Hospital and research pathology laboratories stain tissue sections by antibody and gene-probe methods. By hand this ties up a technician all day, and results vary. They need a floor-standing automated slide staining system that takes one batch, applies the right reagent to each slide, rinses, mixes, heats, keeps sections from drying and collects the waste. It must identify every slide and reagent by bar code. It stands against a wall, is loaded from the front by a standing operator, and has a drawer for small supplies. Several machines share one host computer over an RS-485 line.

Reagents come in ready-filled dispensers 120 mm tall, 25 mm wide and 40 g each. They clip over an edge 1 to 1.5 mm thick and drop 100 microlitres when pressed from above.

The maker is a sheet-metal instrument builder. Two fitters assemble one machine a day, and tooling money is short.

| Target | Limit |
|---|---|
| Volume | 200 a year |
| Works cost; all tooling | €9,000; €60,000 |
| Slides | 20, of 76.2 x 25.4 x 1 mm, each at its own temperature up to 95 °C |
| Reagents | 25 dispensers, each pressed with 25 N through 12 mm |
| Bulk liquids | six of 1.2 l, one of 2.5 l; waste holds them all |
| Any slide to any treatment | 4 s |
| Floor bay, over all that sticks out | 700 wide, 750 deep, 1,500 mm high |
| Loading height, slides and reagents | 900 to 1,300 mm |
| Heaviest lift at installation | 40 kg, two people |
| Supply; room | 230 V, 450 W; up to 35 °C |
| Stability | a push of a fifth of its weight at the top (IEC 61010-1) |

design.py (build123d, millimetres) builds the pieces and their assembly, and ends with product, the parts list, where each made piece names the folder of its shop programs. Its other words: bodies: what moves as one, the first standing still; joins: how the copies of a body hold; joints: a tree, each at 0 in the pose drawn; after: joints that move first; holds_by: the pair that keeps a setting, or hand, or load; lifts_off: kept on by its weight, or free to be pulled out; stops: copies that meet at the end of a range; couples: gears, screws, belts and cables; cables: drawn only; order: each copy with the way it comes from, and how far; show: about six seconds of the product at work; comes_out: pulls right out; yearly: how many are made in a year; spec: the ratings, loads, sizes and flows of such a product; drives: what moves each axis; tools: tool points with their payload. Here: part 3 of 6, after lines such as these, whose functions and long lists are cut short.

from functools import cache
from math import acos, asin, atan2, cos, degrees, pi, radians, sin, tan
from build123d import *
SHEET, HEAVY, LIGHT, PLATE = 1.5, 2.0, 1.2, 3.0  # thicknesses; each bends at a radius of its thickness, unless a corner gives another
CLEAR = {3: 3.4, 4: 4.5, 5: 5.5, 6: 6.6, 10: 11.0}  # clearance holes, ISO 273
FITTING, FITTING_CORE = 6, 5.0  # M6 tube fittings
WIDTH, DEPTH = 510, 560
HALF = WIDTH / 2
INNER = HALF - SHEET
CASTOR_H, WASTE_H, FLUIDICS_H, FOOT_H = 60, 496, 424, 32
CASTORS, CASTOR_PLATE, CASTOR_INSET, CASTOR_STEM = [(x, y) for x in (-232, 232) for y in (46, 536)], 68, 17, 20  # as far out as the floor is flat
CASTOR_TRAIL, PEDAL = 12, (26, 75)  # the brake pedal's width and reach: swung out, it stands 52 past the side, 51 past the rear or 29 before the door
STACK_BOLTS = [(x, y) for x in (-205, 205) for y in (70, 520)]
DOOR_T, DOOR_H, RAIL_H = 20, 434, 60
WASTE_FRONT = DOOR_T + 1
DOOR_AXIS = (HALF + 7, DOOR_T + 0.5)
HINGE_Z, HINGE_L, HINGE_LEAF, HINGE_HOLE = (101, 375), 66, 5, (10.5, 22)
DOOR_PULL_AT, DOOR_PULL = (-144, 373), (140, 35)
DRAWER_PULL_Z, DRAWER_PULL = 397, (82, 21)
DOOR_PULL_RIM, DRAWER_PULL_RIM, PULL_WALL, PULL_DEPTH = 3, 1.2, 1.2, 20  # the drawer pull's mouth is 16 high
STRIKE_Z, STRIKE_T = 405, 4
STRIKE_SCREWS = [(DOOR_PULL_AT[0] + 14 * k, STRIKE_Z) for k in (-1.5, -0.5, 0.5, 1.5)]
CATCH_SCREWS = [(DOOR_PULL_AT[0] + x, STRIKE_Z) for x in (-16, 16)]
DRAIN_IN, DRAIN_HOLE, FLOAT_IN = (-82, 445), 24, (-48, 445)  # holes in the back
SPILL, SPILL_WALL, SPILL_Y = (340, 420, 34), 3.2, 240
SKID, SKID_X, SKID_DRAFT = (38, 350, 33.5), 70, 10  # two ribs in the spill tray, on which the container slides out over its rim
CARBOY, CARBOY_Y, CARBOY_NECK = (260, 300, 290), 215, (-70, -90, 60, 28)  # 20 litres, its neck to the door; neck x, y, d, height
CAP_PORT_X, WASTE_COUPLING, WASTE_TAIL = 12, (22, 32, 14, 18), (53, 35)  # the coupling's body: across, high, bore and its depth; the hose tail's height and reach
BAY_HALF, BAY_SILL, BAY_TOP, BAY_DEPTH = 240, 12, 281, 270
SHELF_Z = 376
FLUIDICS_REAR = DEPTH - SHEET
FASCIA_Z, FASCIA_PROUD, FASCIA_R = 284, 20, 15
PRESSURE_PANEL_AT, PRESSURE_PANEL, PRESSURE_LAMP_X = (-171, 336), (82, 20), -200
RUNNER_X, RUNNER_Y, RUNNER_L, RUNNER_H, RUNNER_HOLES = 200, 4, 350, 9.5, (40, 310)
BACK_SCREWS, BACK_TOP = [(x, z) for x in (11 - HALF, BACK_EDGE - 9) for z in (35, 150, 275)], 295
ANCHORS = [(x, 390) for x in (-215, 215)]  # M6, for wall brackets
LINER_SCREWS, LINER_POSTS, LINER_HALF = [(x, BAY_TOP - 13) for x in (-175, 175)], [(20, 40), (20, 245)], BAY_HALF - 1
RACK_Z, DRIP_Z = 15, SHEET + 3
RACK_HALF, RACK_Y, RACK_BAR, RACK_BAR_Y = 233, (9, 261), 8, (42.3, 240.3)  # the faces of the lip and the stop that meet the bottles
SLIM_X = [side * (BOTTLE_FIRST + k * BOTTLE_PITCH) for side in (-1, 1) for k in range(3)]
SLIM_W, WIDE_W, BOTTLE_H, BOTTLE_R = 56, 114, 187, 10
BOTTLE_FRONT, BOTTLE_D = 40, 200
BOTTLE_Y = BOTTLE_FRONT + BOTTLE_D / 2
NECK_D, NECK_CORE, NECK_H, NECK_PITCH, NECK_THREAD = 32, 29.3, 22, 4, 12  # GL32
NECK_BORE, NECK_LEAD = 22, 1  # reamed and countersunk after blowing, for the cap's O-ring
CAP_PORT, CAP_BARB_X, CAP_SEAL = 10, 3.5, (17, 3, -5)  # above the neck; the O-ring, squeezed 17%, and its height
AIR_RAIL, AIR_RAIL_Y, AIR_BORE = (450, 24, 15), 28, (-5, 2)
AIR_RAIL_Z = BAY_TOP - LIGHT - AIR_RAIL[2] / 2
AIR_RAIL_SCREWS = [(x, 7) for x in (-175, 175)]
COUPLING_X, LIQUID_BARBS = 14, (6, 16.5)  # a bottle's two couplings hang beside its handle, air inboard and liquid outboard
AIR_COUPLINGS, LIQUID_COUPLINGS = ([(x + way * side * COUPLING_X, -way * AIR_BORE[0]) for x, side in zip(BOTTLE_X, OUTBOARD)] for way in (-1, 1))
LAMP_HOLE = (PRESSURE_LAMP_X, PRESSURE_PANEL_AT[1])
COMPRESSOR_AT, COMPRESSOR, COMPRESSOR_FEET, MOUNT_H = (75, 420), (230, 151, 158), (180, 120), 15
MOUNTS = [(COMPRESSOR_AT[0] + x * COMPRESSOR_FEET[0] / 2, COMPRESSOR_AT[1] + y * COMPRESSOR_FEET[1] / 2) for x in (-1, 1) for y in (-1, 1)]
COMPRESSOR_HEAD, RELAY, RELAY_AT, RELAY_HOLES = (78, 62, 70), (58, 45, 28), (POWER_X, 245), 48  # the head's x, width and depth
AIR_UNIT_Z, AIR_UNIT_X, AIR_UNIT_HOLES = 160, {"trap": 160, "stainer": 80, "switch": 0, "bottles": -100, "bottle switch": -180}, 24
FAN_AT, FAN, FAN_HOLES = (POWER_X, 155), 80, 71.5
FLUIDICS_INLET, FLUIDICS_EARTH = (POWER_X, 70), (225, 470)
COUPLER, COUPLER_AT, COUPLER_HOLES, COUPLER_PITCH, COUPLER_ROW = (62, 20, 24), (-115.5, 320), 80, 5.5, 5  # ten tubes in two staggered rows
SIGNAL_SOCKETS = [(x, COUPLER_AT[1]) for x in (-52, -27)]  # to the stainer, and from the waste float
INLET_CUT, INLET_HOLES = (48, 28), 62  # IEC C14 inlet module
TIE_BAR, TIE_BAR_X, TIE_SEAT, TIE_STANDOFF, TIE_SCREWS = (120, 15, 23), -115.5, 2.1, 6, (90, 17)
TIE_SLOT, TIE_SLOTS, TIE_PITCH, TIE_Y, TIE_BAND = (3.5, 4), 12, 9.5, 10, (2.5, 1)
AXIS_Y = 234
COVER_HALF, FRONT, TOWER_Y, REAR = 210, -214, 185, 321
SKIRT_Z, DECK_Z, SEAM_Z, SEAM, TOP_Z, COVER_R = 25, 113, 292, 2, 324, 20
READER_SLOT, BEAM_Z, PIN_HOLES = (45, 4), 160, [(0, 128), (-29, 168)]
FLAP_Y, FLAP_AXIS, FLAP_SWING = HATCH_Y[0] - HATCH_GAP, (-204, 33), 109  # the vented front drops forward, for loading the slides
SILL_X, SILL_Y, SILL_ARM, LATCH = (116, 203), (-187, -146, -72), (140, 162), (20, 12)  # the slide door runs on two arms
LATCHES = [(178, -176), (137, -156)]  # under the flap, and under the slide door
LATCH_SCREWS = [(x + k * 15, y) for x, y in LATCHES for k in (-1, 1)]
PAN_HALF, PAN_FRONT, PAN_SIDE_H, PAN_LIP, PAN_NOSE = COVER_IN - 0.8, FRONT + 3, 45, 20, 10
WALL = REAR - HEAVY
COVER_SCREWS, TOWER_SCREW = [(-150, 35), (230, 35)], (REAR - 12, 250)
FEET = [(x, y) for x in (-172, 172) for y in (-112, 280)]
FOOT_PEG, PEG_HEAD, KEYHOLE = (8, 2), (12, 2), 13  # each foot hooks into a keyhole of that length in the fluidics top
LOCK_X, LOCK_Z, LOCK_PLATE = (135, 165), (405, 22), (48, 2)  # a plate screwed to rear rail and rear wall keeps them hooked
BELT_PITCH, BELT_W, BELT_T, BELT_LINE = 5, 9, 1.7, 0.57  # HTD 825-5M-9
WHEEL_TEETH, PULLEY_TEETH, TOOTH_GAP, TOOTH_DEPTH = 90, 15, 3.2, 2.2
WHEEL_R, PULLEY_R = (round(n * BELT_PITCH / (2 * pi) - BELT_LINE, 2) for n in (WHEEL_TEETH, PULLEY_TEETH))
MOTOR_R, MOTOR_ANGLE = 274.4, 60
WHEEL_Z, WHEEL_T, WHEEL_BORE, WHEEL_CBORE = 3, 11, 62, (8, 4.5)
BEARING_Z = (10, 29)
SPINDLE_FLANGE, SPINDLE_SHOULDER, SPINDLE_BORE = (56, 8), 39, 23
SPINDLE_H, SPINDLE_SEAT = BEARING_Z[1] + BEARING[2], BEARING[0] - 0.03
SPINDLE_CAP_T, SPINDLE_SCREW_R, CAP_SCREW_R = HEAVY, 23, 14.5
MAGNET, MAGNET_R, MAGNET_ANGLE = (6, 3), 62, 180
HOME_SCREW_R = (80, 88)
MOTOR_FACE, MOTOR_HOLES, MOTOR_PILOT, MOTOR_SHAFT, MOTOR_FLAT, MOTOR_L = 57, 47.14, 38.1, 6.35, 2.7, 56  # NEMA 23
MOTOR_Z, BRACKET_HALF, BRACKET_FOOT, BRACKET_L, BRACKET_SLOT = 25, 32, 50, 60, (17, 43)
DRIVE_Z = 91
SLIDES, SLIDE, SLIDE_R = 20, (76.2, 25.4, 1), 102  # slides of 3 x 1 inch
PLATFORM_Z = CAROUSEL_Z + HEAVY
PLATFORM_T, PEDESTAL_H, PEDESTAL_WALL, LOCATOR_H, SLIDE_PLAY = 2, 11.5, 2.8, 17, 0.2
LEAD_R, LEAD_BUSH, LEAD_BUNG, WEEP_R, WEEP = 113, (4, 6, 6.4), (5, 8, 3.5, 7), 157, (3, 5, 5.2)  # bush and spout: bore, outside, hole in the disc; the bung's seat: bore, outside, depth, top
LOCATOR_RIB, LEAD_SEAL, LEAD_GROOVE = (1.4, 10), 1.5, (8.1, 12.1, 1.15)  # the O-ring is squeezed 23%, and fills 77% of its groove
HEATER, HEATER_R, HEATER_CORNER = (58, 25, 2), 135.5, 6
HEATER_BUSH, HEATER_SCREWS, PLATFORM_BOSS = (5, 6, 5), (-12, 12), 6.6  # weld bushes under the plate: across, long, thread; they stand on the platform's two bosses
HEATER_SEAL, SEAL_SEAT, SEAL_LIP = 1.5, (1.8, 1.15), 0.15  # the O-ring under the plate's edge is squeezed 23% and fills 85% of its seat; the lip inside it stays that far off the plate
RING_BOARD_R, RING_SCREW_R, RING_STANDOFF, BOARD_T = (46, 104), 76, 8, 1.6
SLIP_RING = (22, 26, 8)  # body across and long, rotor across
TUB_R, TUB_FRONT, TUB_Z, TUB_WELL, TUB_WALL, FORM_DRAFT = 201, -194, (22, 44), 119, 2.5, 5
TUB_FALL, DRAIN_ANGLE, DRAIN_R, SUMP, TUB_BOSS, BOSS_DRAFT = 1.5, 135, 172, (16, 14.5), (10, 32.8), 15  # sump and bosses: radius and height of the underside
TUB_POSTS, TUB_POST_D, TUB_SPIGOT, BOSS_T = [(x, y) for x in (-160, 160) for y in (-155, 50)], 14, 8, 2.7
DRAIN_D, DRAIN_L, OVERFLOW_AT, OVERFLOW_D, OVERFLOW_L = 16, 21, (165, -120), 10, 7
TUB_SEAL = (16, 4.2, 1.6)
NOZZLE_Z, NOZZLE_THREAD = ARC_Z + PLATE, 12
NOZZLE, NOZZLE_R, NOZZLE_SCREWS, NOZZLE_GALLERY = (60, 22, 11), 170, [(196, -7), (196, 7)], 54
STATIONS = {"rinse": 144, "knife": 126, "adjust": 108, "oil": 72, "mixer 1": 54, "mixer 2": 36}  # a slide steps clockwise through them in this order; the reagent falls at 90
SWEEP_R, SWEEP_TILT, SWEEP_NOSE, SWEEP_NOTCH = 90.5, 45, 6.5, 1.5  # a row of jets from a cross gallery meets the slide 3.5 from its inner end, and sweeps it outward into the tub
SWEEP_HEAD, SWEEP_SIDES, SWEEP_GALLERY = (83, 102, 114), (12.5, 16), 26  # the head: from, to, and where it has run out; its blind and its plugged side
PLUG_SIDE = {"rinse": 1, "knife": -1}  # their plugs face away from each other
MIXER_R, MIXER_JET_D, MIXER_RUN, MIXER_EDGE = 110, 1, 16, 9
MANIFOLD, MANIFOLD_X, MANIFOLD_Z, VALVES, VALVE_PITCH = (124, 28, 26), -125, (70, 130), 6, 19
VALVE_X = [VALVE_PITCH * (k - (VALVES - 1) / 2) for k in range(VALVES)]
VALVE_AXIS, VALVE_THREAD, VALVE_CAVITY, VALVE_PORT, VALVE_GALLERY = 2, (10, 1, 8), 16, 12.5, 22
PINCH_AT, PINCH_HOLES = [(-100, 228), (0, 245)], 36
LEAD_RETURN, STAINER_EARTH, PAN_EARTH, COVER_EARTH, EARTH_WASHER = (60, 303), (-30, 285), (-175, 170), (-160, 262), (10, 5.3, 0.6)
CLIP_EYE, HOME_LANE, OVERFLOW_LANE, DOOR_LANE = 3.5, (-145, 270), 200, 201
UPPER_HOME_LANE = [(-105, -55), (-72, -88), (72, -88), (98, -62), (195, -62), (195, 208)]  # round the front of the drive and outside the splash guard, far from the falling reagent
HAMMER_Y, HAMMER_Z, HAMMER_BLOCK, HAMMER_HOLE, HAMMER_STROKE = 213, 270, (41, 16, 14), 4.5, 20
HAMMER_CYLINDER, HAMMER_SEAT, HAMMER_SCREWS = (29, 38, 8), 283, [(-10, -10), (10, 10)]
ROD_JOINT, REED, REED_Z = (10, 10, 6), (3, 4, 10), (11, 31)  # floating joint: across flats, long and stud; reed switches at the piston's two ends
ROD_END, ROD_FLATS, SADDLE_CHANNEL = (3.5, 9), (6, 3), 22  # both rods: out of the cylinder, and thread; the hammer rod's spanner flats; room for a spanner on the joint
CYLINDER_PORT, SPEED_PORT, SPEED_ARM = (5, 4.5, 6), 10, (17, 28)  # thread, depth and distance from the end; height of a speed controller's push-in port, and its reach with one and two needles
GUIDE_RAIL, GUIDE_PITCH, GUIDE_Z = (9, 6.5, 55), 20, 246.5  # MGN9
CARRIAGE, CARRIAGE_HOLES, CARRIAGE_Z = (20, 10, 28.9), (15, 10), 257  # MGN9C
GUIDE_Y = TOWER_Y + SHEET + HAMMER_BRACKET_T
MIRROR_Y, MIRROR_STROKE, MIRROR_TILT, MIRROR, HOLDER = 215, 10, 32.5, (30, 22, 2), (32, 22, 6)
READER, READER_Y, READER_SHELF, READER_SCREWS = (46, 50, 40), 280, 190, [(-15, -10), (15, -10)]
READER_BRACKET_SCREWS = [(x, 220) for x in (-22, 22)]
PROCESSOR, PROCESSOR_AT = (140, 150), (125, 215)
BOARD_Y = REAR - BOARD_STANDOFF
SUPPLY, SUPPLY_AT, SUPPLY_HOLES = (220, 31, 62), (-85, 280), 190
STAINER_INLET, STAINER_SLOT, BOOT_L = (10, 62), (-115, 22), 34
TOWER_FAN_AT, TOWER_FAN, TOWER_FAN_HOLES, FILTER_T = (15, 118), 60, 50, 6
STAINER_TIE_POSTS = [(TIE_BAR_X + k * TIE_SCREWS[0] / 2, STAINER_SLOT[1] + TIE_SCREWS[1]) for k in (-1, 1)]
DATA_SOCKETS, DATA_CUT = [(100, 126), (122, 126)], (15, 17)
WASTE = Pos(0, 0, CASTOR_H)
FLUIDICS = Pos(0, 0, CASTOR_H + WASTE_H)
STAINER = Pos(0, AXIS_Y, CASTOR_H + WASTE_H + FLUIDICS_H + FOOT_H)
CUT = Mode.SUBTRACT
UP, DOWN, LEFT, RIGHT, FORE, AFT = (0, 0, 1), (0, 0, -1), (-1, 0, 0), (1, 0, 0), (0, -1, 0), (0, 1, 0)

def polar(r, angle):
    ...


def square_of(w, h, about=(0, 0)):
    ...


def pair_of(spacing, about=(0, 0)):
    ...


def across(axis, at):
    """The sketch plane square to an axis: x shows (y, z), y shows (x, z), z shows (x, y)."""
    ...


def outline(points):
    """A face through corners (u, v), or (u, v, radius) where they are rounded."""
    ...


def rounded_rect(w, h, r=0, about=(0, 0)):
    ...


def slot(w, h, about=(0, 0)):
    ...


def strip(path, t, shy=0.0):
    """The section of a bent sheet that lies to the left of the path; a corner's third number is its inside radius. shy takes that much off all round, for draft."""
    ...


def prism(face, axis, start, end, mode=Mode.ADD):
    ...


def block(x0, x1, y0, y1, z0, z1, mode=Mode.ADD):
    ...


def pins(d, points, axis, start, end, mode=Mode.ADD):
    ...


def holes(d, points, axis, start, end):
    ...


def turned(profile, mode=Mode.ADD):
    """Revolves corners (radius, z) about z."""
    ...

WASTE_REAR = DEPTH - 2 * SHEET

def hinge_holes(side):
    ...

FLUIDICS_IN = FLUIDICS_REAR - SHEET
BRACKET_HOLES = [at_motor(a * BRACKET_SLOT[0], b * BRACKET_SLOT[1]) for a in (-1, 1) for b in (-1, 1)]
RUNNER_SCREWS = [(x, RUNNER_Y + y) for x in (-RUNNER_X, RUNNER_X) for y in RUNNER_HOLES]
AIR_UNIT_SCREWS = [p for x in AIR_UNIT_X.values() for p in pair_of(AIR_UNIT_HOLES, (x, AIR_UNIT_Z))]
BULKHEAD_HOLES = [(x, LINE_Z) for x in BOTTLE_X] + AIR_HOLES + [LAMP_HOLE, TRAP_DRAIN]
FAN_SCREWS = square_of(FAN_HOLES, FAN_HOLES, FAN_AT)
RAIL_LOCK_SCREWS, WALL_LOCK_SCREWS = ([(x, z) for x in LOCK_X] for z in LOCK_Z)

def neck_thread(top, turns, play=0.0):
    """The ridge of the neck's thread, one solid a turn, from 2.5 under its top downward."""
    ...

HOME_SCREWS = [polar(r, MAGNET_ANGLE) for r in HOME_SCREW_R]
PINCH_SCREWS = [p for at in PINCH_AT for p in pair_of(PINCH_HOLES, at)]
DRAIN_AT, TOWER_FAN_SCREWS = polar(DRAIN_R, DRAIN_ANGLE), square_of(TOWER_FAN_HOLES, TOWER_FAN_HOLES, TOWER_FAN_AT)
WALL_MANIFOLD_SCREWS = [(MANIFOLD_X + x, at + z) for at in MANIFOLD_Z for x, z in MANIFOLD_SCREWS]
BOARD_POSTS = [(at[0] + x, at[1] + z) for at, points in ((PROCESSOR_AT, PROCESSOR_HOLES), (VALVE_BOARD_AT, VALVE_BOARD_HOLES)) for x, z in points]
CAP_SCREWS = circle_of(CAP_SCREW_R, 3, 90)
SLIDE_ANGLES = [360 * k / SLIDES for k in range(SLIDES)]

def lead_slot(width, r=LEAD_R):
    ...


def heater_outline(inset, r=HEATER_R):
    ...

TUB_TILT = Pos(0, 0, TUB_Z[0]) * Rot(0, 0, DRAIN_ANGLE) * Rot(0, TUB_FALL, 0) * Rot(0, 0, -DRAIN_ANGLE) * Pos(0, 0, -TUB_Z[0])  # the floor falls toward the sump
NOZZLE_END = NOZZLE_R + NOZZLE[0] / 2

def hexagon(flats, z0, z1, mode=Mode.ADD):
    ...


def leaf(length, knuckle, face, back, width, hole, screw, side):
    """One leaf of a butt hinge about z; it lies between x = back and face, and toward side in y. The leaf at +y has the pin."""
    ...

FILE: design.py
def make_door_hinge(side):
    back = HALF - DOOR_AXIS[0]
    return leaf(HINGE_L, 12, back + HINGE_LEAF, back, 17, HINGE_HOLE, 4, side)


def pull_shell(size, rim, panel):
    """A flange on z = 0, and a pocket that snaps into the panel. Gives the pocket's inside width and height."""
    w, h = (v - 2 * rim - 0.2 for v in size)
    prism(rounded_rect(*size, 1.5), "z", 0, 1.5)
    prism(rounded_rect(w, h, 1), "z", -PULL_DEPTH, 0)
    prism(rounded_rect(w - 2 * PULL_WALL, h - 2 * PULL_WALL, 1), "z", PULL_WALL - PULL_DEPTH, 1.5, CUT)
    for side in (-1, 1):
        prism(outline([(side * w / 2, -panel), (side * (w / 2 + 0.6), -panel), (side * w / 2, -panel - 5)]), "y", -4, 4)
    return w - 2 * PULL_WALL, h - 2 * PULL_WALL


def make_door_pull():
    with BuildPart() as pull:
        w, h = pull_shell(DOOR_PULL, DOOR_PULL_RIM, SHEET)
        block(-w / 2, w / 2, h / 2, h / 6, 0, 1.5)
    return pull.part


def make_drawer_pull():
    """Its pocket is open upward behind the drawer's front, where the fingertips hook in."""
    with BuildPart() as pull:
        w, h = pull_shell(DRAWER_PULL, DRAWER_PULL_RIM, HEAVY)
        block(1 - w / 2, w / 2 - 1, 0, h, PULL_WALL - PULL_DEPTH, -HEAVY - 1, CUT)
    return pull.part


def unit(w, d, h, fixings, thread, deep=6):
    """The case of a bought unit, w x d, standing h high on z = 0, with tapped holes from below."""
    prism(rounded_rect(w, d, 1.5), "z", 0, h)
    holes(thread, fixings, "z", 0, deep)


def make_catch():
    with BuildPart() as catch:
        unit(46, 16, WASTE_FRONT - STRIKE_T, [(x - DOOR_PULL_AT[0], 0) for x, _ in CATCH_SCREWS], 3)
    return catch.part


def make_carboy():
    (w, d, h), (x, y, neck, high) = CARBOY, CARBOY_NECK
    with BuildPart() as can:
        block(-w / 2, w / 2, -d / 2, d / 2, 0, h)
        fillet(can.edges(), 25)
        offset(amount=-2, mode=CUT)
        pins(neck, [(x, y)], "z", h - 2, h + high)
        holes(neck - 6, [(x, y)], "z", h - 2, h + high)
        prism(strip([(110, h), (110, h + 36, 8), (0, h + 36, 8), (0, h)], 10), "x", -12, 12)
    return can.part


def make_carboy_cap():  # the valve in its coupling is left out
    r, (body, top, bore, deep), port = CARBOY_NECK[2] / 2, WASTE_COUPLING, [(-CAP_PORT_X, 0)]
    with BuildPart() as cap:
        turned([(0, 0), (r, 0), (r, -16), (r + 4, -16), (r + 4, 4, 2), (0, 4)])
        pins(body, port, "z", 4, top)
        block(-CAP_PORT_X - 6, 6 - CAP_PORT_X, -body / 2 - 6, 0, top - 7, top - 1)  # thumb latch, toward the door
        holes(9, port, "z", 0, top)
        holes(bore, port, "z", top - deep, top)
        holes(8.4, [(CAP_PORT_X, 0)], "z", 0, 4)
    return cap.part


def make_waste_insert():  # its valve, O-ring and latch groove are left out
    (_, top, bore, deep), (z, reach) = WASTE_COUPLING, WASTE_TAIL
    with BuildPart() as insert:
        turned([(0, top - deep), (bore / 2 - 1, top - deep), (bore / 2, top - deep + 1), (bore / 2, top), (9, top), (9, z + 9, 3), (0, z + 9)])
        pins(12, [(0, z)], "y", 0, reach)
        holes(9.5, [(0, 0)], "z", top - deep, z + 5.5)
        holes(9, [(0, z)], "y", 0, reach)
    return insert.part


FLOAT_SOCKET, FLOAT_PLUG = (6.5, 8, 16), (10, 24)  # across, from and to; across and long


def make_float_switch():
    d, foot, top = FLOAT_SOCKET
    with BuildPart() as switch:
        turned([(0, top), (d / 2, top), (d / 2, foot), (4, foot), (4, -40), (10, -40, 2), (10, -62, 2), (0, -62)])
        pins(12, [(0, 0)], "z", -7, -4)
    return switch.part


def make_float_plug():
    (d, foot, top), (outside, length) = FLOAT_SOCKET, FLOAT_PLUG
    with BuildPart() as plug:
        turned([(d / 2, foot + 1), (outside / 2, foot + 1), (outside / 2, top + 6), (2.5, foot + length), (0, foot + length), (0, top), (d / 2, top)])
    return plug.part


def make_runner(outer):
    with BuildPart() as runner:
        if outer:
            block(-13.5, 13.5, 0, RUNNER_L, 0, RUNNER_H - 1)
            block(-10.05, 10.05, 0, RUNNER_L - 5, 3, RUNNER_H, CUT)
            block(-11.55, 11.55, 0, RUNNER_L - 5, 4.45, 6.55, CUT)
        else:
            block(-10, 10, 0, RUNNER_L - 5, 3.1, RUNNER_H)
            block(-11.5, 11.5, 0, RUNNER_L - 5, 4.5, 6.5)
        holes(3, [(0, y) for y in RUNNER_HOLES], "z", 0, RUNNER_H)
    return runner.part

def make_bottle_cap():
    r, bore, plug = NECK_D / 2 + 3, NECK_CORE / 2 + 0.25, NECK_BORE / 2 - 0.3
    seat, groove, z = CAP_SEAL[0] / 2, CAP_SEAL[1] + 1, CAP_SEAL[2]
    with BuildPart() as cap:
        turned([(0, 0), (bore, 0), (bore, -NECK_THREAD), (r, -NECK_THREAD), (r, 3, 1), (7, 3), (7, CAP_PORT + 4, 1), (0, CAP_PORT + 4)])
        turned([(0, 0), (plug, 0), (plug, z + groove / 2), (seat, z + groove / 2), (seat, z - groove / 2), (seat + 1.3, z - groove / 2), (seat + 1.3, z - groove), (0, z - groove)])
        for turn in neck_thread(0, (1, 2, 3), 0.2):
            add(turn, mode=CUT)
        pins(4, pair_of(2 * CAP_BARB_X, (0, CAP_PORT)), "y", -15, 0)
        pins(5, [(0, 0)], "z", 7 - BOTTLE_H - NECK_H, 0)
        pins(12, [(0, 0)], "z", 7 - BOTTLE_H - NECK_H, 27 - BOTTLE_H - NECK_H)
    return cap.part


def make_o_ring(bore, cord):
    with BuildPart() as seal:
        Torus((bore + cord) / 2, cord / 2)
    return seal.part


def make_heater_seal():
    """It lies stretched round the platform's lip."""
    with BuildPart() as seal:
        path = heater_outline(SEAL_SEAT[0] - HEATER_SEAL / 2 + 0.05, 0).outer_wire()
        sweep(Plane(path @ 0, z_dir=path % 0) * Face(Wire.make_circle(HEATER_SEAL / 2)), path)
    return seal.part


def make_lead_seal():
    """It lies stretched in the platform's groove."""
    with BuildPart() as seal:
        path = lead_slot(LEAD_GROOVE[0] + LEAD_SEAL - 0.1, 0).outer_wire()
        sweep(Plane(path @ 0, z_dir=path % 0) * Face(Wire.make_circle(LEAD_SEAL / 2)), path)
    return seal.part


def make_coupling():
    with BuildPart() as coupling:
        turned([(0, -5), (FITTING / 2, -5), (FITTING / 2, 0), (5, 0), (5, 11, 1), (0, 11)])
        hexagon(10, 0, 3)
        pins(4, [(0, 8)], "y", -12, 0)
        holes(2.5, [(0, 0)], "z", -5, 8)
    return coupling.part


def make_liquid_coupling():
    """Its stud only carries it: the line leaves by the body's barb, and the bottle's tube comes off with the insert."""
    with BuildPart() as coupling:
        turned([(0, -5), (FITTING / 2, -5), (FITTING / 2, 0), (5, 0), (5, 12), (4, 12), (4, 20, 1), (0, 20)])
        hexagon(10, 0, 3)
        pins(4, [(0, z) for z in LIQUID_BARBS], "y", -12, 0)
    return coupling.part


def make_coupler(plug):
    """The socket stands behind the panel, on z = 0; the plug comes through it."""
    w, h, deep = COUPLER
    with BuildPart() as part:
        if plug:
            prism(rounded_rect(w, h, 2), "z", -deep, 10)
            block(-6, 6, h / 2, h / 2 + 0.8, 4, 7)  # latch
        else:
            unit(COUPLER_HOLES + 12, h + 6, deep, pair_of(COUPLER_HOLES), 4, 8)
            prism(rounded_rect(w, h, 2), "z", 0, 10, CUT)
            block(-6.5, 6.5, h / 2, h / 2 + 1, 4, 7.5, CUT)
    return part.part


BARB_L = 11


@cache
def make_barb(screwed=5):
    with BuildPart() as barb:
        turned([(0, -screwed), (FITTING / 2, -screwed), (FITTING / 2, 0), (1.5, 0), (1.5, 7), (2, 7), (1.4, BARB_L), (0, BARB_L)])
        hexagon(8, 0, 3)
        holes(1.8, [(0, 0)], "z", -screwed, BARB_L)
    return barb.part


ELBOW = (6, 10)  # height of its barb, and length


def make_elbow():
    with BuildPart() as elbow:
        turned([(0, -5), (FITTING / 2, -5), (FITTING / 2, 0), (4, 0), (4, ELBOW[0] + 3, 1), (0, ELBOW[0] + 3)])
        pins(3.5, [(0, ELBOW[0])], "x", 0, ELBOW[1])
        holes(1.8, [(0, 0)], "z", -5, ELBOW[0])
        holes(1.8, [(0, ELBOW[0])], "x", -0.9, ELBOW[1])
    return elbow.part


def make_plug():
    with BuildPart() as plug:
        pins(FITTING, [(0, 0)], "z", -5, 0)
        hexagon(8, 0, 3)
    return plug.part


BYPASS_AT = (COMPRESSOR_HEAD[0], COMPRESSOR_HEAD[2] / 2, COMPRESSOR[2] - 14)


def make_compressor():
    (w, d, h), (x, *head) = COMPRESSOR, COMPRESSOR_HEAD
    with BuildPart() as pump:
        prism(rounded_rect(COMPRESSOR_FEET[0] + 24, d - 6, 6), "z", 0, 3)
        block(-60, 60, -30, 30, 3, 20)
        pins(100, [(0, 60)], "x", -w / 2, 40)
        pins(104, [(0, 60)], "x", 40, w / 2)
        prism(rounded_rect(*head, 8, (x, 0)), "z", 90, h)
        pins(34, [(0, 125)], "x", -80, 10)
        pins(8, [BYPASS_AT[::2]], "y", -50, 0)
        holes(10, [BYPASS_AT[::2]], "y", BYPASS_AT[1] - 10, BYPASS_AT[1])
        holes(CLEAR[5], square_of(*COMPRESSOR_FEET), "z", 0, 3)
    return pump.part


def make_bypass_valve():
    with BuildPart() as valve:
        turned([(0, -7), (5, -7), (5, 0), (6.5, 0), (6.5, 28, 1), (0, 28)])
        hexagon(14, 0, 7)
    return valve.part


def make_relay():
    with BuildPart() as case:
        unit(*RELAY, pair_of(RELAY_HOLES), 4, 8)
    return case.part


def make_mount():
    with BuildPart() as mount:
        pins(20, [(0, 0)], "z", 0, MOUNT_H + 5)
        holes(5, [(0, 0)], "z", 0, 9.5)
        holes(5, [(0, 0)], "z", MOUNT_H - 1, MOUNT_H + 5)
    return mount.part


def make_air_unit(kind):
    """Its back lies on z = 0; y is up, and the air runs along x."""
    with BuildPart() as case:
        unit(40, 40, 40, pair_of(AIR_UNIT_HOLES), 4, 8)
        pins(8, [(0, 20)], "x", -30, 30)
        if kind == "trap":
            pins(34, [(0, 20)], "y", -90, -20)
            pins(14, [(0, 20)], "y", 20, 45)
        if kind == "regulator":
            pins(28, [(0, 20)], "y", 20, 58)
            pins(8, [(0, 0)], "z", 40, 50)
    return case.part


def make_fan(size, spacing):
    hub, tip = size / 5, size / 2 - 2
    with BuildPart() as fan:
        unit(size, size, 25, square_of(spacing, spacing), 4, 8)
        turned([(hub, 2), (tip, 2), (tip, 25), (hub, 25)], CUT)
        for turn in (0, 90, 180, 270):
            prism(Rot(0, 0, turn) * outline([(hub, 4), (tip - 2, 4), (0.68 * tip, 0.68 * tip), (4, tip - 2), (4, hub)]), "z", 0, 2, CUT)
    return fan.part


def make_fan_filter():  # its felt is left out
    tip = TOWER_FAN / 2 - 2
    with BuildPart() as guard:
        prism(rounded_rect(TOWER_FAN, TOWER_FAN, 3), "z", 0, FILTER_T)
        holes(CLEAR[4], square_of(TOWER_FAN_HOLES, TOWER_FAN_HOLES), "z", 0, FILTER_T)
        prism(Compound([slot(4.5, 2 * (tip**2 - x**2) ** 0.5 - 3, (x, 0)) for x in range(-24, 25, 6)]), "z", 0, FILTER_T, CUT)
    return guard.part


def make_inlet():
    """Its flange lies on z = 0, outside the panel."""
    with BuildPart() as inlet:
        unit(INLET_HOLES + 12, INLET_CUT[1] + 4, 5, pair_of(INLET_HOLES), 3, 5)
        prism(rounded_rect(INLET_CUT[0] - 0.4, INLET_CUT[1] - 0.4, 1), "z", -30, 0)
        prism(rounded_rect(24, 17, 2, (-9, 0)), "z", -10, 5, CUT)
        block(10, 20, -9, 9, 5, 8)
    return inlet.part


def make_inlet_boot():
    """It is pulled over the inlet's body and terminals, and lies as the inlet does."""
    w, h = (v - 1.9 for v in INLET_CUT)
    with BuildPart() as boot:
        prism(rounded_rect(w + 5, h + 5, 3.5), "z", -BOOT_L, -HEAVY - 1)
        prism(rounded_rect(w, h, 1), "z", 1.5 - BOOT_L, 0, CUT)
        prism(slot(24, 4), "z", -BOOT_L, 0, CUT)
    return boot.part


def make_panel_socket(panel):
    with BuildPart() as socket:
        prism(rounded_rect(DATA_CUT[0] + 4, DATA_CUT[1] + 4, 1), "z", 0, 2)
        prism(rounded_rect(*DATA_CUT, 0.5), "z", -26, 0)
        block(-6, 6, -4, 4, -12, 2, CUT)
        for x in (-DATA_CUT[0] / 2, DATA_CUT[0] / 2):
            prism(outline([(x, -panel), (x * 1.08, -panel), (x, -panel - 5)]), "y", -3, 3)
    return socket.part


def make_cable_clip():
    """The lead runs along y."""
    with BuildPart() as clip:
        prism(rounded_rect(7, 16, 1), "z", 0, 1)
        prism(outline([(-3, 0), (3, 0), (3, CLIP_EYE + 3, 2), (-3, CLIP_EYE + 3, 2)]), "y", -3, 3)
        holes(3.6, [(0, CLIP_EYE)], "y", -3, 3)
    return clip.part


def make_cable_tie(group=False):  # drawn before it is pulled tight and bunches the lines
    """Round one tube and a web of the tie bar; group: round the last three tubes and the lead beside them."""
    (width, t), web, under = TIE_BAND, (TIE_PITCH - TIE_SLOT[0]) / 2, -TIE_SEAT - SHEET
    right = [(13, under), (16, -2.4), (20.4, -2.4, 2), (20.4, 2.4, 2), (16, 2.4), (12, TIE_SEAT)] if group else [(web, under), (web, TIE_SEAT, 2.9)]
    loop = outline([(-web, under), *right, (-web, TIE_SEAT, 2.9)])
    with BuildPart() as tie:
        prism(Face(loop.outer_wire().offset_2d(t)), "y", -width / 2, width / 2)
        block(-2, 2, -2.2, 2.2, under - 4, under - t / 2)
        prism(loop, "y", -width, width, CUT)
    return tie.part


def make_grommet(size, bore, panel):  # its inner lip is left out
    with BuildPart() as grommet:
        prism(slot(size[0] + 2, size[1] + 2), "z", 0, 1.5)
        prism(slot(*size), "z", -panel - 0.5, 0)
        prism(slot(size[0] - size[1] + bore, bore), "z", -panel - 0.5, 1.5, CUT)
    return grommet.part


def make_foot():
    (neck, free), (head, thick) = FOOT_PEG, PEG_HEAD
    under = -FOOT_H - free
    with BuildPart() as foot:
        turned([(0, 12), (3, 12), (3, 0), (7, 0), (7, -18), (13, -22), (15, -FOOT_H, 1), (neck / 2, -FOOT_H), (neck / 2, under), (head / 2, under), (head / 2, under - thick, 1), (0, under - thick)])
    return foot.part


def make_motor_stator():
    """Its face lies on z = 0, and the shaft points down."""
    with BuildPart() as motor:
        prism(rounded_rect(MOTOR_FACE, MOTOR_FACE, 4), "z", 0, 5)
        turned([(0, -1.6), (MOTOR_PILOT / 2, -1.6), (MOTOR_PILOT / 2, 0), (MOTOR_FACE / 2 - 0.3, 0), (MOTOR_FACE / 2 - 0.3, MOTOR_L, 2), (0, MOTOR_L)])
        holes(5, square_of(MOTOR_HOLES, MOTOR_HOLES), "z", 0, 5)
        holes(MOTOR_SHAFT + 0.06, [(0, 0)], "z", -2, MOTOR_L - 4)
        holes(36.4, [(0, 0)], "z", 9.9, MOTOR_L - 11.9)
    return motor.part


def make_motor_rotor():
    with BuildPart() as rotor:
        pins(MOTOR_SHAFT, [(0, 0)], "z", -21, MOTOR_L - 5)
        pins(36, [(0, 0)], "z", 10, MOTOR_L - 12)
        block(-MOTOR_FLAT, -4, -4, 4, -21, -3, CUT)
    return rotor.part


SET_SCREW_Z = WHEEL_Z + WHEEL_T + 4


def make_motor_pulley():
    """HTD 15-5M-9 with two flanges."""
    z0, z1 = WHEEL_Z, WHEEL_Z + WHEEL_T
    with BuildPart() as pulley:
        pins(2 * PULLEY_R, [(0, 0)], "z", z0, z1)
        with BuildSketch(Plane.XY.offset(z0)):
            with PolarLocations(PULLEY_R - TOOTH_DEPTH + 3, PULLEY_TEETH):
                SlotOverall(6, TOOTH_GAP)
        extrude(amount=WHEEL_T, mode=CUT)
        pins(28, [(0, 0)], "z", z0 - 1, z0)
        pins(28, [(0, 0)], "z", z1, z1 + 1)
        pins(18, [(0, 0)], "z", z1, z1 + 7.5)
        holes(MOTOR_SHAFT, [(0, 0)], "z", 0, MOTOR_Z)
        holes(4, [(0, SET_SCREW_Z)], "x", 0, -10)
    return pulley.part


def belt_loop(grow):
    a, b = WHEEL_R + grow, PULLEY_R + grow
    lean = 90 - degrees(asin((WHEEL_R - PULLEY_R) / MOTOR_R))
    (x0, y0), (x1, y1) = polar(a, lean), polar(b, lean)
    x1 += MOTOR_R
    return Face(Wire([Edge.make_three_point_arc((x0, y0), (-a, 0), (x0, -y0)), Edge.make_line((x0, -y0), (x1, -y1)), Edge.make_three_point_arc((x1, -y1), (MOTOR_R + b, 0), (x1, y1)), Edge.make_line((x1, y1), (x0, y0))]))


def make_belt():  # its teeth are left out
    with BuildPart() as belt:
        prism(belt_loop(BELT_T), "z", -BELT_W / 2, BELT_W / 2)
        prism(belt_loop(0), "z", -BELT_W / 2, BELT_W / 2, CUT)
    return belt.part


def make_home_switch():
    with BuildPart() as switch:
        prism(rounded_rect(36, 10, 1, (MAGNET_R + 13, 0)), "z", 0, 2.4)
        holes(CLEAR[3], [(r, 0) for r in HOME_SCREW_R], "z", 0, 2.4)
    return switch.part


def make_slip_ring_stator():
    body, length, rotor = SLIP_RING
    with BuildPart() as stator:
        pins(body, [(0, 0)], "z", -length, 0)
        pins(SPINDLE_SHOULDER - 1, [(0, 0)], "z", 0, 2.5)
        holes(rotor + 0.06, [(0, 0)], "z", 4 - length, 2.5)
        holes(CLEAR[3], CAP_SCREWS, "z", 0, 2.5)
    return stator.part


def make_foil_heater():
    with BuildPart() as foil:
        prism(rounded_rect(HEATER[0] - 7, HEATER[1] - 7, 3), "z", -0.3, 0)
        holes(HEATER_BUSH[0] + 2, [(x, 0) for x in HEATER_SCREWS], "z", -0.3, 0)
        block(LEAD_R - HEATER_R - 2, LEAD_R - HEATER_R + 2, -3, 3, -1.5, -0.3)
    return foil.part


def make_slide():
    with BuildPart() as slide:
        Box(*SLIDE, align=(Align.MIN, Align.CENTER, Align.MIN))
    return slide.part


def make_drain_outlet():
    r = DRAIN_D / 2
    with BuildPart() as outlet:
        turned([(r - 2, 1.2), (r + 4, 1.2), (r + 4, 0), (r, 0), (r, -DRAIN_L), (r - 2, -DRAIN_L)])
    return outlet.part


def make_drain_elbow():
    with BuildPart() as elbow:
        pins(DRAIN_D + 4, [(0, 0)], "z", -16, 8)
        pins(12, [(0, -8)], "y", 0, 30)
        holes(DRAIN_D, [(0, 0)], "z", 0, 8)
        holes(DRAIN_D - 4, [(0, 0)], "z", -13, 0)
        holes(9, [(0, -8)], "y", 0, 30)
    return elbow.part


def make_overflow_sensor():
    with BuildPart() as sensor:
        turned([(0, 9), (4, 5), (4, 3), (7, 3), (7, 0), (OVERFLOW_D / 2, 0), (OVERFLOW_D / 2, -OVERFLOW_L), (0, -OVERFLOW_L)])
    return sensor.part


VALVE_L = 36


@cache
def make_valve():
    """Its plunger is drawn lifted 1 off the seat; without current it is shut."""
    d, _, deep = VALVE_THREAD
    with BuildPart() as valve:
        turned([(0, VALVE_L), (8, VALVE_L, 1), (8, 0), (d / 2, 0), (d / 2, -deep), (2.5, -deep), (2.5, 1 - VALVE_CAVITY), (0, 1 - VALVE_CAVITY)])
    return valve.part


PINCH_TUBE_Z = 46


def make_pinch_valve():
    with BuildPart() as valve:
        prism(slot(PINCH_HOLES + 10, 25), "z", 0, 2)
        turned([(0, 0), (12, 0), (12, 38, 1), (8, 38), (8, 54, 1), (0, 54)])
        block(-9, 9, -2.5, 2.5, PINCH_TUBE_Z - 2.5, PINCH_TUBE_Z + 2.5, CUT)
        holes(CLEAR[3], pair_of(PINCH_HOLES), "z", 0, 2)
    return valve.part


def make_supply():
    with BuildPart() as case:
        unit(SUPPLY[0], SUPPLY[2], SUPPLY[1], pair_of(SUPPLY_HOLES), 4)
    return case.part


def make_reader():
    with BuildPart() as case:
        unit(*READER, [(x, -y) for x, y in READER_SCREWS], 3)
        block(-16, 16, READER[1] / 2 - 1, READER[1] / 2, READER_SHELF - BEAM_Z - 4, READER_SHELF - BEAM_Z + 4, CUT)
    return case.part


def rod_section(d, play=0.0):
    """The hammer's rod is round; the mirror's has flats, so that it can't turn."""
    return Face(Wire.make_circle((d + play) / 2)) if d == HAMMER_CYLINDER[2] else rounded_rect(d + play, 0.75 * d + play, 0.25 * d)


def cylinder_ports(size):
    """Their heights: the hammer's cylinder has one at each end, the mirror's only the upper."""
    return [CYLINDER_PORT[2]] * (size == HAMMER_CYLINDER) + [size[1] - CYLINDER_PORT[2]]


def make_cylinder(size, fixings, stroke):  # the drillings from its ports to its bore are left out
    """A compact air cylinder on z = 0, whose rod points down."""
    side, length, rod = size
    with BuildPart() as barrel:
        unit(side, side, length, fixings, 3)
        prism(rod_section(rod, 0.06), "z", 0, 8, CUT)
        holes(2 * rod + 0.06, [(0, 0)], "z", 8, 8 + stroke + 6)
        holes(CYLINDER_PORT[0], [(0, z) for z in cylinder_ports(size)], "y", side / 2, side / 2 - CYLINDER_PORT[1])
    return barrel.part


def make_piston(size, stroke, thread):
    (out, screwed), (flats, high) = ROD_END, ROD_FLATS
    with BuildPart() as piston:
        prism(rod_section(size[2]), "z", -out, 8 + stroke)
        pins(2 * size[2], [(0, 0)], "z", 8 + stroke, 8 + stroke + 6)
        pins(thread, [(0, 0)], "z", -out - screwed, -out)
        for side in (-1, 1) if size == HAMMER_CYLINDER else ():
            block(side * flats / 2, side * flats, -flats, flats, -out, high - out, CUT)
    return piston.part


def make_speed_controller(needles):  # its needles' seats and check valves are left out
    """It screws in toward -z, and its push-in port points along x; each needle has a knurled knob and a lock nut."""
    reach, port = SPEED_ARM[needles - 1], CYLINDER_PORT[0]
    with BuildPart() as valve:
        pins(port, [(0, 0)], "z", -3.5, 0)
        hexagon(8, 0, 3)
        for d, z0, z1 in ((9.6, 3, 17), (8, 17, 19), (6, 19, 27)):
            pins(d, [(11 * k, 0) for k in range(needles)], "z", z0, z1)
        pins(9, [(0, SPEED_PORT)], "x", 0, reach)
        holes(2, [(0, 0)], "z", -3.5, SPEED_PORT)
        holes(2.5, [(0, SPEED_PORT)], "x", -1.5, reach)
    return valve.part


def make_rod_joint():  # its ball and slide are left out
    flats, length, stud = ROD_JOINT
    with BuildPart() as joint:
        hexagon(flats, -length, 0)
        pins(5, [(0, 0)], "z", -length - stud, -length)
        holes(5, [(0, 0)], "z", -6.5, 0)
    return joint.part


def make_reed_switch():
    with BuildPart() as switch:
        Box(*REED, align=(Align.MIN, Align.CENTER, Align.CENTER))
    return switch.part


def guide_section(play=0.0):
    half, high, waist = GUIDE_RAIL[0] / 2 + play, GUIDE_RAIL[1] + play, GUIDE_RAIL[0] / 2 - 0.8 + play
    side = [(half, 0), (half, 3.5 + play), (waist, 4.3), (half, 5.1 - play), (half, high)]
    return outline(side + [(-x, z) for x, z in side[::-1]])


def make_guide_rail():
    """It lies on z = 0 and runs along y."""
    length, seats = GUIDE_RAIL[2], [(0, k * GUIDE_PITCH) for k in (-1, 0, 1)]
    with BuildPart() as rail:
        prism(guide_section(), "y", -length / 2, length / 2)
        holes(3.5, seats, "z", 0, GUIDE_RAIL[1])
        holes(6, seats, "z", 3, GUIDE_RAIL[1])
    return rail.part


def make_guide_carriage():
    w, h, length = CARRIAGE
    with BuildPart() as carriage:
        block(-w / 2, w / 2, -length / 2, length / 2, 2, h)
        prism(guide_section(0.03), "y", -length / 2, length / 2, CUT)
        holes(3, square_of(*CARRIAGE_HOLES), "z", h - 3, h)
    return carriage.part


def make_hammer_tip():
    with BuildPart() as tip:
        turned([(0, 5), (2.5, 5), (2.5, 0), (6, 0), (6, -3, 1.5), (0, -3)])
    return tip.part


def make_mirror():
    with BuildPart() as mirror:
        Box(*MIRROR, align=(Align.CENTER, Align.CENTER, Align.MAX))
    return mirror.part


def make_door_latch():
    with BuildPart() as latch:
        prism(rounded_rect(42, LATCH[1], 1), "z", -3, 0)
        prism(rounded_rect(*LATCH, 1), "z", -10, PLATE - 0.3)
        holes(CLEAR[3], [(x - LATCHES[0][0], 0) for x, _ in LATCH_SCREWS[:2]], "z", -3, 0)
    return latch.part


# ---------------------------------------------------------------- places
def facing(frame, points, axis, at, way):
    """Places on a face, each with its z along way."""
    return [frame * Plane(across(axis, at).from_local_coords(p), z_dir=way, x_dir=AFT if axis == "x" else RIGHT).location for p in points]


def both_sides(frame, points, at):
    return facing(frame, points, "x", -at, LEFT) + facing(frame, points, "x", at, RIGHT)


TO_FRONT, TO_REAR, OVER = Rot(90, 0, 0), Rot(-90, 0, 180), Rot(0, 180, 0)
LOWER, UPPER = STAINER * Pos(0, 0, HEAVY), STAINER * Pos(0, 0, DRIVE_Z)
TIE_BAR_AT = STAINER * Pos(TIE_BAR_X, WALL + TIE_STANDOFF, STAINER_SLOT[1])
DRIVES = (LOWER, UPPER)
MOTORS = [drive * Rot(0, 0, MOTOR_ANGLE) * Pos(MOTOR_R, 0, 0) for drive in DRIVES]
PLATFORMS = [STAINER * Rot(0, 0, a) * Pos(0, 0, PLATFORM_Z) for a in SLIDE_ANGLES]
NOZZLES = {name: STAINER * Rot(0, 0, a) * Pos(0, 0, NOZZLE_Z) for name, a in STATIONS.items()}
MANIFOLDS = [STAINER * Pos(MANIFOLD_X, WALL, z) for z in MANIFOLD_Z]
BOTTLES = [FLUIDICS * Pos(x, BOTTLE_Y, RACK_Z) for x in sorted(SLIM_X) + [0]]
RAIL = FLUIDICS * Pos(0, AIR_RAIL_Y, AIR_RAIL_Z)
CARBOY_AT = WASTE * Pos(0, CARBOY_Y, HEAVY + SKID[2])
CARBOY_MOUTH = CARBOY_AT * Pos(*CARBOY_NECK[:2], CARBOY[2] + CARBOY_NECK[3])
SLIP_RING_AT = LOWER * Pos(0, 0, SPINDLE_H + SPINDLE_CAP_T)
RING_BOARD_Z = PLATFORM_Z - RING_STANDOFF
KEY_BOARD_Y = TOWER_Y + 8 + BOARD_T
GALLERY = (VALVE_GALLERY - MANIFOLD[1], VALVE_AXIS)
COMPRESSOR_BASE, DRAIN_SEAT = FLUIDICS * Pos(*COMPRESSOR_AT, SHEET + MOUNT_H + 5), SUMP[1] + TUB_WALL
OVERFLOW_SENSOR = STAINER * TUB_TILT * Pos(*OVERFLOW_AT, TUB_Z[0] + TUB_WALL)
HAMMER_UP = 2  # the air valve that lifts the hammer
DOOR_HINGES = [WASTE * Pos(*DOOR_AXIS, z) for z in HINGE_Z]
RUNNERS = [FLUIDICS * Pos(x, RUNNER_Y, SHELF_Z) for x in (-RUNNER_X, RUNNER_X)]
BEARINGS = [drive * Pos(0, 0, z) for drive in DRIVES for z in BEARING_Z]
HAMMER_AT, MIRROR_AT = STAINER * Pos(0, HAMMER_Y, HAMMER_SEAT), STAINER * Pos(0, MIRROR_Y, READER_SHELF + HEAVY)
GUIDE_AT = STAINER * Pos(0, GUIDE_Y, 0) * TO_REAR
EARTHS = (facing(FLUIDICS, [FLUIDICS_EARTH], "z", SHEET, UP) + facing(STAINER, [STAINER_EARTH, PAN_EARTH], "z", HEAVY, UP)
          + facing(STAINER, [COVER_EARTH], "y", TOWER_Y + SHEET, AFT))
INLETS = facing(FLUIDICS, [FLUIDICS_INLET], "y", FLUIDICS_REAR, AFT) + facing(STAINER, [STAINER_INLET], "y", REAR, AFT)
HEATERS = [p * Pos(HEATER_R, 0, PEDESTAL_H) for p in PLATFORMS]
FLOAT_AT, WASTE_PORT = (CARBOY_MOUTH * Pos(x, 0, z) for x, z in ((CAP_PORT_X, 4), (-CAP_PORT_X, 0)))
ACROSS = Rot(0, 0, 90)
nozzle_ports = lambda *names: [p for name in names for p in facing(NOZZLES[name], [(0, NOZZLE[2] / 2)], "x", NOZZLE_END, RIGHT)]
nozzle_plugs = ([p for name, side in PLUG_SIDE.items() for p in facing(NOZZLES[name], [(SWEEP_R, NOZZLE[2] / 2)], "y", side * SWEEP_SIDES[1], (0, side, 0)) + facing(NOZZLES[name], [(0, NOZZLE[2] / 2)], "x", SWEEP_HEAD[0], LEFT)]
                + [p for name in ("mixer 1", "mixer 2") for p in facing(NOZZLES[name], [(0, NOZZLE[2] / 2)], "x", MIXER_R, LEFT)])
on_ports = lambda frame, size: [p * Rot(0, 0, 180) for p in facing(frame, [(0, z) for z in cylinder_ports(size)], "y", size[0] / 2, AFT)]
valves_on = lambda manifold: facing(manifold, [(x, VALVE_AXIS) for x in VALVE_X], "y", -MANIFOLD[1], FORE)
gallery_end = lambda row, side: facing(MANIFOLDS[row], [GALLERY], "x", side * MANIFOLD[0] / 2, (side, 0, 0))
air_unit = lambda name: FLUIDICS * Pos(AIR_UNIT_X[name], BAY_DEPTH + SHEET, AIR_UNIT_Z) * TO_REAR
on_drives = lambda points, z, way: [p for drive in DRIVES for p in facing(drive, points, "z", z, way)]

AT = {
    # waste cabinet
    "Waste side left": [WASTE], "Waste side right": [WASTE], "Waste back": [WASTE], "Waste floor": [WASTE], "Waste top": [WASTE],
    "Waste rail": [WASTE * Pos(0, 0, WASTE_H - RAIL_H) * TO_FRONT],
    "Waste door": [WASTE * TO_FRONT],
    "Door pull": [WASTE * Pos(DOOR_PULL_AT[0], 0, DOOR_PULL_AT[1]) * TO_FRONT],
    "Strike": [WASTE * Pos(DOOR_PULL_AT[0], SHEET + STRIKE_T, STRIKE_Z) * TO_FRONT],
    "Strike screw, thread lock": facing(WASTE, STRIKE_SCREWS, "y", 0, FORE),
    "Door catch": [WASTE * Pos(DOOR_PULL_AT[0], WASTE_FRONT + SHEET, STRIKE_Z) * TO_FRONT],
    "Catch screw": facing(WASTE, CATCH_SCREWS, "y", WASTE_FRONT + 2 * SHEET, AFT),
    "Hinge frame leaf": DOOR_HINGES, "Hinge door leaf": DOOR_HINGES,
    "Hinge clinch nut": facing(WASTE, hinge_holes(1) + hinge_holes(-1), "x", INNER, LEFT),
    "Hinge screw": facing(WASTE, hinge_holes(1) + hinge_holes(-1), "x", HALF + HINGE_LEAF, RIGHT),
    "Castor fork": facing(WASTE, CASTORS, "z", 0, UP),
    "Castor wheel": [WASTE * Pos(x, y + CASTOR_TRAIL, 20 - CASTOR_H) * Rot(0, 90, 0) for x, y in CASTORS],
    "Castor plate": [p * Rot(0, 0, turn) for p, turn in zip(facing(WASTE, CASTORS, "z", HEAVY, UP), (0, 270, 90, 180))],
    "Castor nut": facing(WASTE, CASTORS, "z", HEAVY + PLATE, UP),
    "Stack clinch nut": facing(WASTE, STACK_BOLTS, "z", WASTE_H - SHEET, DOWN),
    "Spill tray": [WASTE * Pos(0, SPILL_Y, HEAVY)],
    "Waste container": [CARBOY_AT], "Container cap": [CARBOY_MOUTH], "Waste insert": [WASTE_PORT], "Float switch": [FLOAT_AT], "Float switch nut": [FLOAT_AT], "Float plug": [FLOAT_AT],
    # fluidics module
    "Fluidics side left": [FLUIDICS], "Fluidics side right": [FLUIDICS], "Fluidics floor": [FLUIDICS], "Fluidics shelf": [FLUIDICS], "Fluidics top": [FLUIDICS],
    "Bulkhead": [FLUIDICS], "Fascia": [FLUIDICS], "Back panel": [FLUIDICS], "Rear rail": [FLUIDICS], "Bay liner": [FLUIDICS], "Drawer": [FLUIDICS], "Drawer front": [FLUIDICS],
    "Fascia end": [FLUIDICS * Pos(x, 0, 0) for x in (-HALF, INNER)],
    "Pressure panel": [FLUIDICS * Pos(PRESSURE_PANEL_AT[0], -FASCIA_PROUD, PRESSURE_PANEL_AT[1]) * TO_FRONT],
    "Pressure lamp": facing(FLUIDICS, [LAMP_HOLE], "y", SHEET + 1 - FASCIA_PROUD, FORE),
    "Stack screw": facing(FLUIDICS, STACK_BOLTS, "z", SHEET, UP),
    "Back clinch nut": facing(FLUIDICS, BACK_SCREWS, "y", FLUIDICS_IN, FORE),
    "Back screw": facing(FLUIDICS, BACK_SCREWS, "y", DEPTH, AFT),
    "Drawer pull": [FLUIDICS * Pos(0, 0, DRAWER_PULL_Z) * TO_FRONT],
    "Runner outer": RUNNERS, "Runner inner": RUNNERS,
    "Runner screw, thread lock": facing(FLUIDICS, RUNNER_SCREWS, "z", SHELF_Z - SHEET, DOWN),
    "Drawer screw, thread lock": facing(FLUIDICS, RUNNER_SCREWS, "z", SHELF_Z + RUNNER_H + SHEET, UP),
    "Liner screw": facing(FLUIDICS, LINER_SCREWS, "y", BAY_DEPTH - LIGHT, FORE),
    "Liner clinch nut": facing(FLUIDICS, LINER_SCREWS, "y", BAY_DEPTH + SHEET, AFT),
    "Liner standoff": facing(FLUIDICS, LINER_POSTS, "x", -HALF, RIGHT) + facing(FLUIDICS, LINER_POSTS, "x", HALF, LEFT),
    "Liner side screw": facing(FLUIDICS, LINER_POSTS, "x", LIGHT - LINER_HALF, RIGHT) + facing(FLUIDICS, LINER_POSTS, "x", LINER_HALF - LIGHT, LEFT),
    "Air rail": [RAIL],
    "Rail screw": facing(RAIL, AIR_RAIL_SCREWS, "z", AIR_RAIL[2] / 2 + LIGHT, UP),
    "Rail fitting": both_sides(RAIL, [AIR_BORE], AIR_RAIL[0] / 2),
    "Air coupling": facing(RAIL, AIR_COUPLINGS, "z", -AIR_RAIL[2] / 2, DOWN), "Liquid coupling": facing(RAIL, LIQUID_COUPLINGS, "z", -AIR_RAIL[2] / 2, DOWN),
    "Drip tray": [FLUIDICS * Pos(0, 0, DRIP_Z)],
    "Drip tray foot": facing(FLUIDICS, square_of(440, BOTTLE_D + 10, (0, BOTTLE_Y + 5)), "z", DRIP_Z, UP),
    "Bottle rack": [FLUIDICS * Pos(0, 0, DRIP_Z + LIGHT)],
    "Rack bar": [FLUIDICS * Pos(0, RACK_BAR_Y[0], RACK_Z), FLUIDICS * Pos(0, RACK_BAR_Y[1], RACK_Z) * Rot(-90, 0, 0)],
    "Slim bottle": BOTTLES[:-1], "Wide bottle": BOTTLES[-1:],
    "Handle": [b * Pos(0, -BOTTLE_D / 2, 0) for b in BOTTLES],
    "Bottle cap": [b * Pos(0, 0, BOTTLE_H + NECK_H) for b in BOTTLES],
    "Cap seal": [b * Pos(0, 0, BOTTLE_H + NECK_H + CAP_SEAL[2]) for b in BOTTLES],

    "Clinch stud": facing(FLUIDICS, MOUNTS + [FLUIDICS_EARTH], "z", 0, UP) + facing(STAINER, [STAINER_EARTH, PAN_EARTH], "z", 0, UP),
    "Weld stud": EARTHS[-1:],
    "Earth washer": EARTHS, "Earth nut": [p * Pos(0, 0, EARTH_WASHER[2]) for p in EARTHS],
    "Compressor mount": facing(FLUIDICS, MOUNTS, "z", SHEET, UP),
    "Compressor": [COMPRESSOR_BASE], "Bypass valve": facing(COMPRESSOR_BASE, [BYPASS_AT[::2]], "y", BYPASS_AT[1], AFT),
    "Compressor relay": facing(FLUIDICS, [RELAY_AT], "y", FLUIDICS_IN, FORE),
    "Relay screw": facing(FLUIDICS, pair_of(RELAY_HOLES, RELAY_AT), "y", FLUIDICS_REAR, AFT),
    "Compressor screw": facing(FLUIDICS, MOUNTS, "z", SHEET + MOUNT_H + 8, UP),
    "Water trap": [air_unit("trap")], "Regulator": [air_unit("stainer")], "Bottle regulator": [air_unit("bottles")], "Pressure switch": [air_unit("switch")], "Bottle pressure switch": [air_unit("bottle switch")],
    "Air unit screw": facing(FLUIDICS, AIR_UNIT_SCREWS, "y", BAY_DEPTH, FORE),
    "Fan": facing(FLUIDICS, [FAN_AT], "y", FLUIDICS_IN, FORE),
    "Fan screw": facing(FLUIDICS, FAN_SCREWS, "y", FLUIDICS_REAR, AFT),
    "Mains inlet": INLETS, "Inlet boot": INLETS,
    "Inlet screw": facing(FLUIDICS, pair_of(INLET_HOLES, FLUIDICS_INLET), "y", FLUIDICS_IN, FORE) + facing(STAINER, pair_of(INLET_HOLES, STAINER_INLET), "y", WALL, FORE),
    "Tube coupler socket": facing(FLUIDICS, [COUPLER_AT], "y", FLUIDICS_REAR, FORE), "Tube coupler plug": facing(FLUIDICS, [COUPLER_AT], "y", FLUIDICS_REAR, FORE),
    "Coupler screw": facing(FLUIDICS, pair_of(COUPLER_HOLES, COUPLER_AT), "y", DEPTH, AFT),
    "Signal socket": facing(FLUIDICS, SIGNAL_SOCKETS, "y", DEPTH, AFT),
    "Anchor clinch nut": facing(FLUIDICS, ANCHORS, "y", FLUIDICS_REAR, FORE), "Lock clinch nut": facing(FLUIDICS, RAIL_LOCK_SCREWS, "y", FLUIDICS_REAR, FORE),
    "Lock standoff": facing(STAINER, WALL_LOCK_SCREWS, "y", WALL, AFT), "Lock plate": [FLUIDICS * Pos(0, DEPTH, 0)],
    "Lock screw": facing(FLUIDICS, RAIL_LOCK_SCREWS, "y", DEPTH + LOCK_PLATE[1], AFT) + facing(STAINER, WALL_LOCK_SCREWS, "y", DEPTH + LOCK_PLATE[1] - AXIS_Y, AFT),
    "Bundle grommet": facing(STAINER, [STAINER_SLOT], "y", REAR, AFT),
    "Tie bar": [TIE_BAR_AT * OVER],
    "Tie bar standoff": facing(STAINER, STAINER_TIE_POSTS, "y", WALL, AFT),
    "Tie bar screw": facing(STAINER, STAINER_TIE_POSTS, "y", WALL + TIE_STANDOFF + SHEET, AFT),
    "Tube tie": [TIE_BAR_AT * Pos(MANIFOLD_X + x - TIE_BAR_X, TIE_Y, 0) * Rot(180, 0, 0) for x in VALVE_X],
    "Group tie": [TIE_BAR_AT * Pos(5 * TIE_PITCH, TIE_Y, 0) * Rot(180, 0, 0)],
    "Grommet": facing(WASTE, [FLOAT_IN], "y", WASTE_REAR + SHEET, AFT) + facing(STAINER, [(0, 0), LEAD_RETURN], "z", 0, DOWN) + facing(STAINER, [(0, 0)], "z", PLATFORM_Z, UP)
    + facing(FLUIDICS, BULKHEAD_HOLES, "y", BAY_DEPTH + SHEET, AFT),
    "Hose grommet": facing(WASTE, [DRAIN_IN], "y", WASTE_REAR + SHEET, AFT),
    # stainer base
    "Base pan": [STAINER], "Tub": [STAINER],
    "Foot clinch nut": facing(STAINER, FEET, "z", HEAVY, UP), "Foot": facing(STAINER, FEET, "z", 0, UP),
    "Tub post": facing(STAINER, TUB_POSTS, "z", HEAVY, UP), "Tub post screw": facing(STAINER, TUB_POSTS, "z", 0, DOWN),
    "Tub seal": facing(STAINER, TUB_POSTS, "z", TUB_BOSS[1] + BOSS_T, UP),
    "Tub screw": facing(STAINER, TUB_POSTS, "z", TUB_BOSS[1] + BOSS_T + TUB_SEAL[2], UP),
    "Drain outlet": facing(STAINER, [DRAIN_AT], "z", DRAIN_SEAT, UP),
    "Drain elbow": facing(STAINER, [DRAIN_AT], "z", DRAIN_SEAT - DRAIN_L, UP),
    "Overflow sensor": [OVERFLOW_SENSOR],
    "Tower fan": facing(STAINER, [TOWER_FAN_AT], "y", WALL, FORE), "Fan filter": facing(STAINER, [TOWER_FAN_AT], "y", REAR, AFT),
    "Tower fan screw": facing(STAINER, TOWER_FAN_SCREWS, "y", REAR + FILTER_T, AFT),
    "Pinch valve": facing(STAINER, PINCH_AT, "z", HEAVY, UP),
    "Pinch valve screw": facing(STAINER, PINCH_SCREWS, "z", HEAVY + 2, UP),
    "Pan clinch nut M3": facing(STAINER, PINCH_SCREWS + HOME_SCREWS, "z", 0, DOWN),
    "Pan clinch nut M4": facing(STAINER, BRACKET_HOLES, "z", 0, DOWN) + facing(STAINER, READER_BRACKET_SCREWS, "y", REAR, AFT)
    + facing(STAINER, COVER_SCREWS + [TOWER_SCREW, FLAP_AXIS], "x", HEAVY - PAN_HALF, RIGHT) + facing(STAINER, COVER_SCREWS + [TOWER_SCREW, FLAP_AXIS], "x", PAN_HALF - HEAVY, LEFT),
    "Cable clip": facing(STAINER, [(HOME_LANE[0], y) for y in (60, 200)] + [(OVERFLOW_LANE, y) for y in (-60, 40, 170)], "z", HEAVY, UP) + [p * ACROSS for p in facing(STAINER, [(x, HOME_LANE[1]) for x in (-90, 30)], "z", HEAVY, UP)]
    + facing(STAINER, [(DOOR_LANE, y) for y in (-115, 20, 160)] + [(UPPER_HOME_LANE[0][0], -36)] + [(UPPER_HOME_LANE[-1][0], y) for y in (-35, 70, 135)], "z", DECK_Z - SHEET, DOWN)
    + [p * ACROSS for p in facing(STAINER, [(0, UPPER_HOME_LANE[1][1]), (150, UPPER_HOME_LANE[3][1])], "z", DECK_Z - SHEET, DOWN)],
    "Manifold": MANIFOLDS,
    "Manifold clinch nut": facing(STAINER, WALL_MANIFOLD_SCREWS, "y", REAR, AFT),
    "Manifold spring washer": facing(STAINER, WALL_MANIFOLD_SCREWS, "y", WALL - MANIFOLD[1], FORE),
    "Manifold screw": facing(STAINER, WALL_MANIFOLD_SCREWS, "y", WALL - MANIFOLD[1] - 0.5, FORE),
    "Solenoid valve": valves_on(MANIFOLDS[0]), "Air valve": [p for k, p in enumerate(valves_on(MANIFOLDS[1])) if k != HAMMER_UP], "Hammer lift valve": [valves_on(MANIFOLDS[1])[HAMMER_UP]],
    "Manifold fitting": [p for m in MANIFOLDS for p in facing(m, [(x, VALVE_PORT - MANIFOLD[1]) for x in VALVE_X], "z", -MANIFOLD[2] / 2, DOWN)] + gallery_end(1, 1),
    "Manifold elbow": [p * Rot(0, 0, 180) for p in gallery_end(0, -1)],
    "Manifold plug": gallery_end(0, 1) + gallery_end(1, -1),
    "Board standoff": facing(STAINER, BOARD_POSTS, "y", REAR, FORE),
    "Board screw": facing(STAINER, BOARD_POSTS, "y", BOARD_Y - BOARD_T, FORE),
    "Processor board": facing(STAINER, [PROCESSOR_AT], "y", BOARD_Y, FORE),
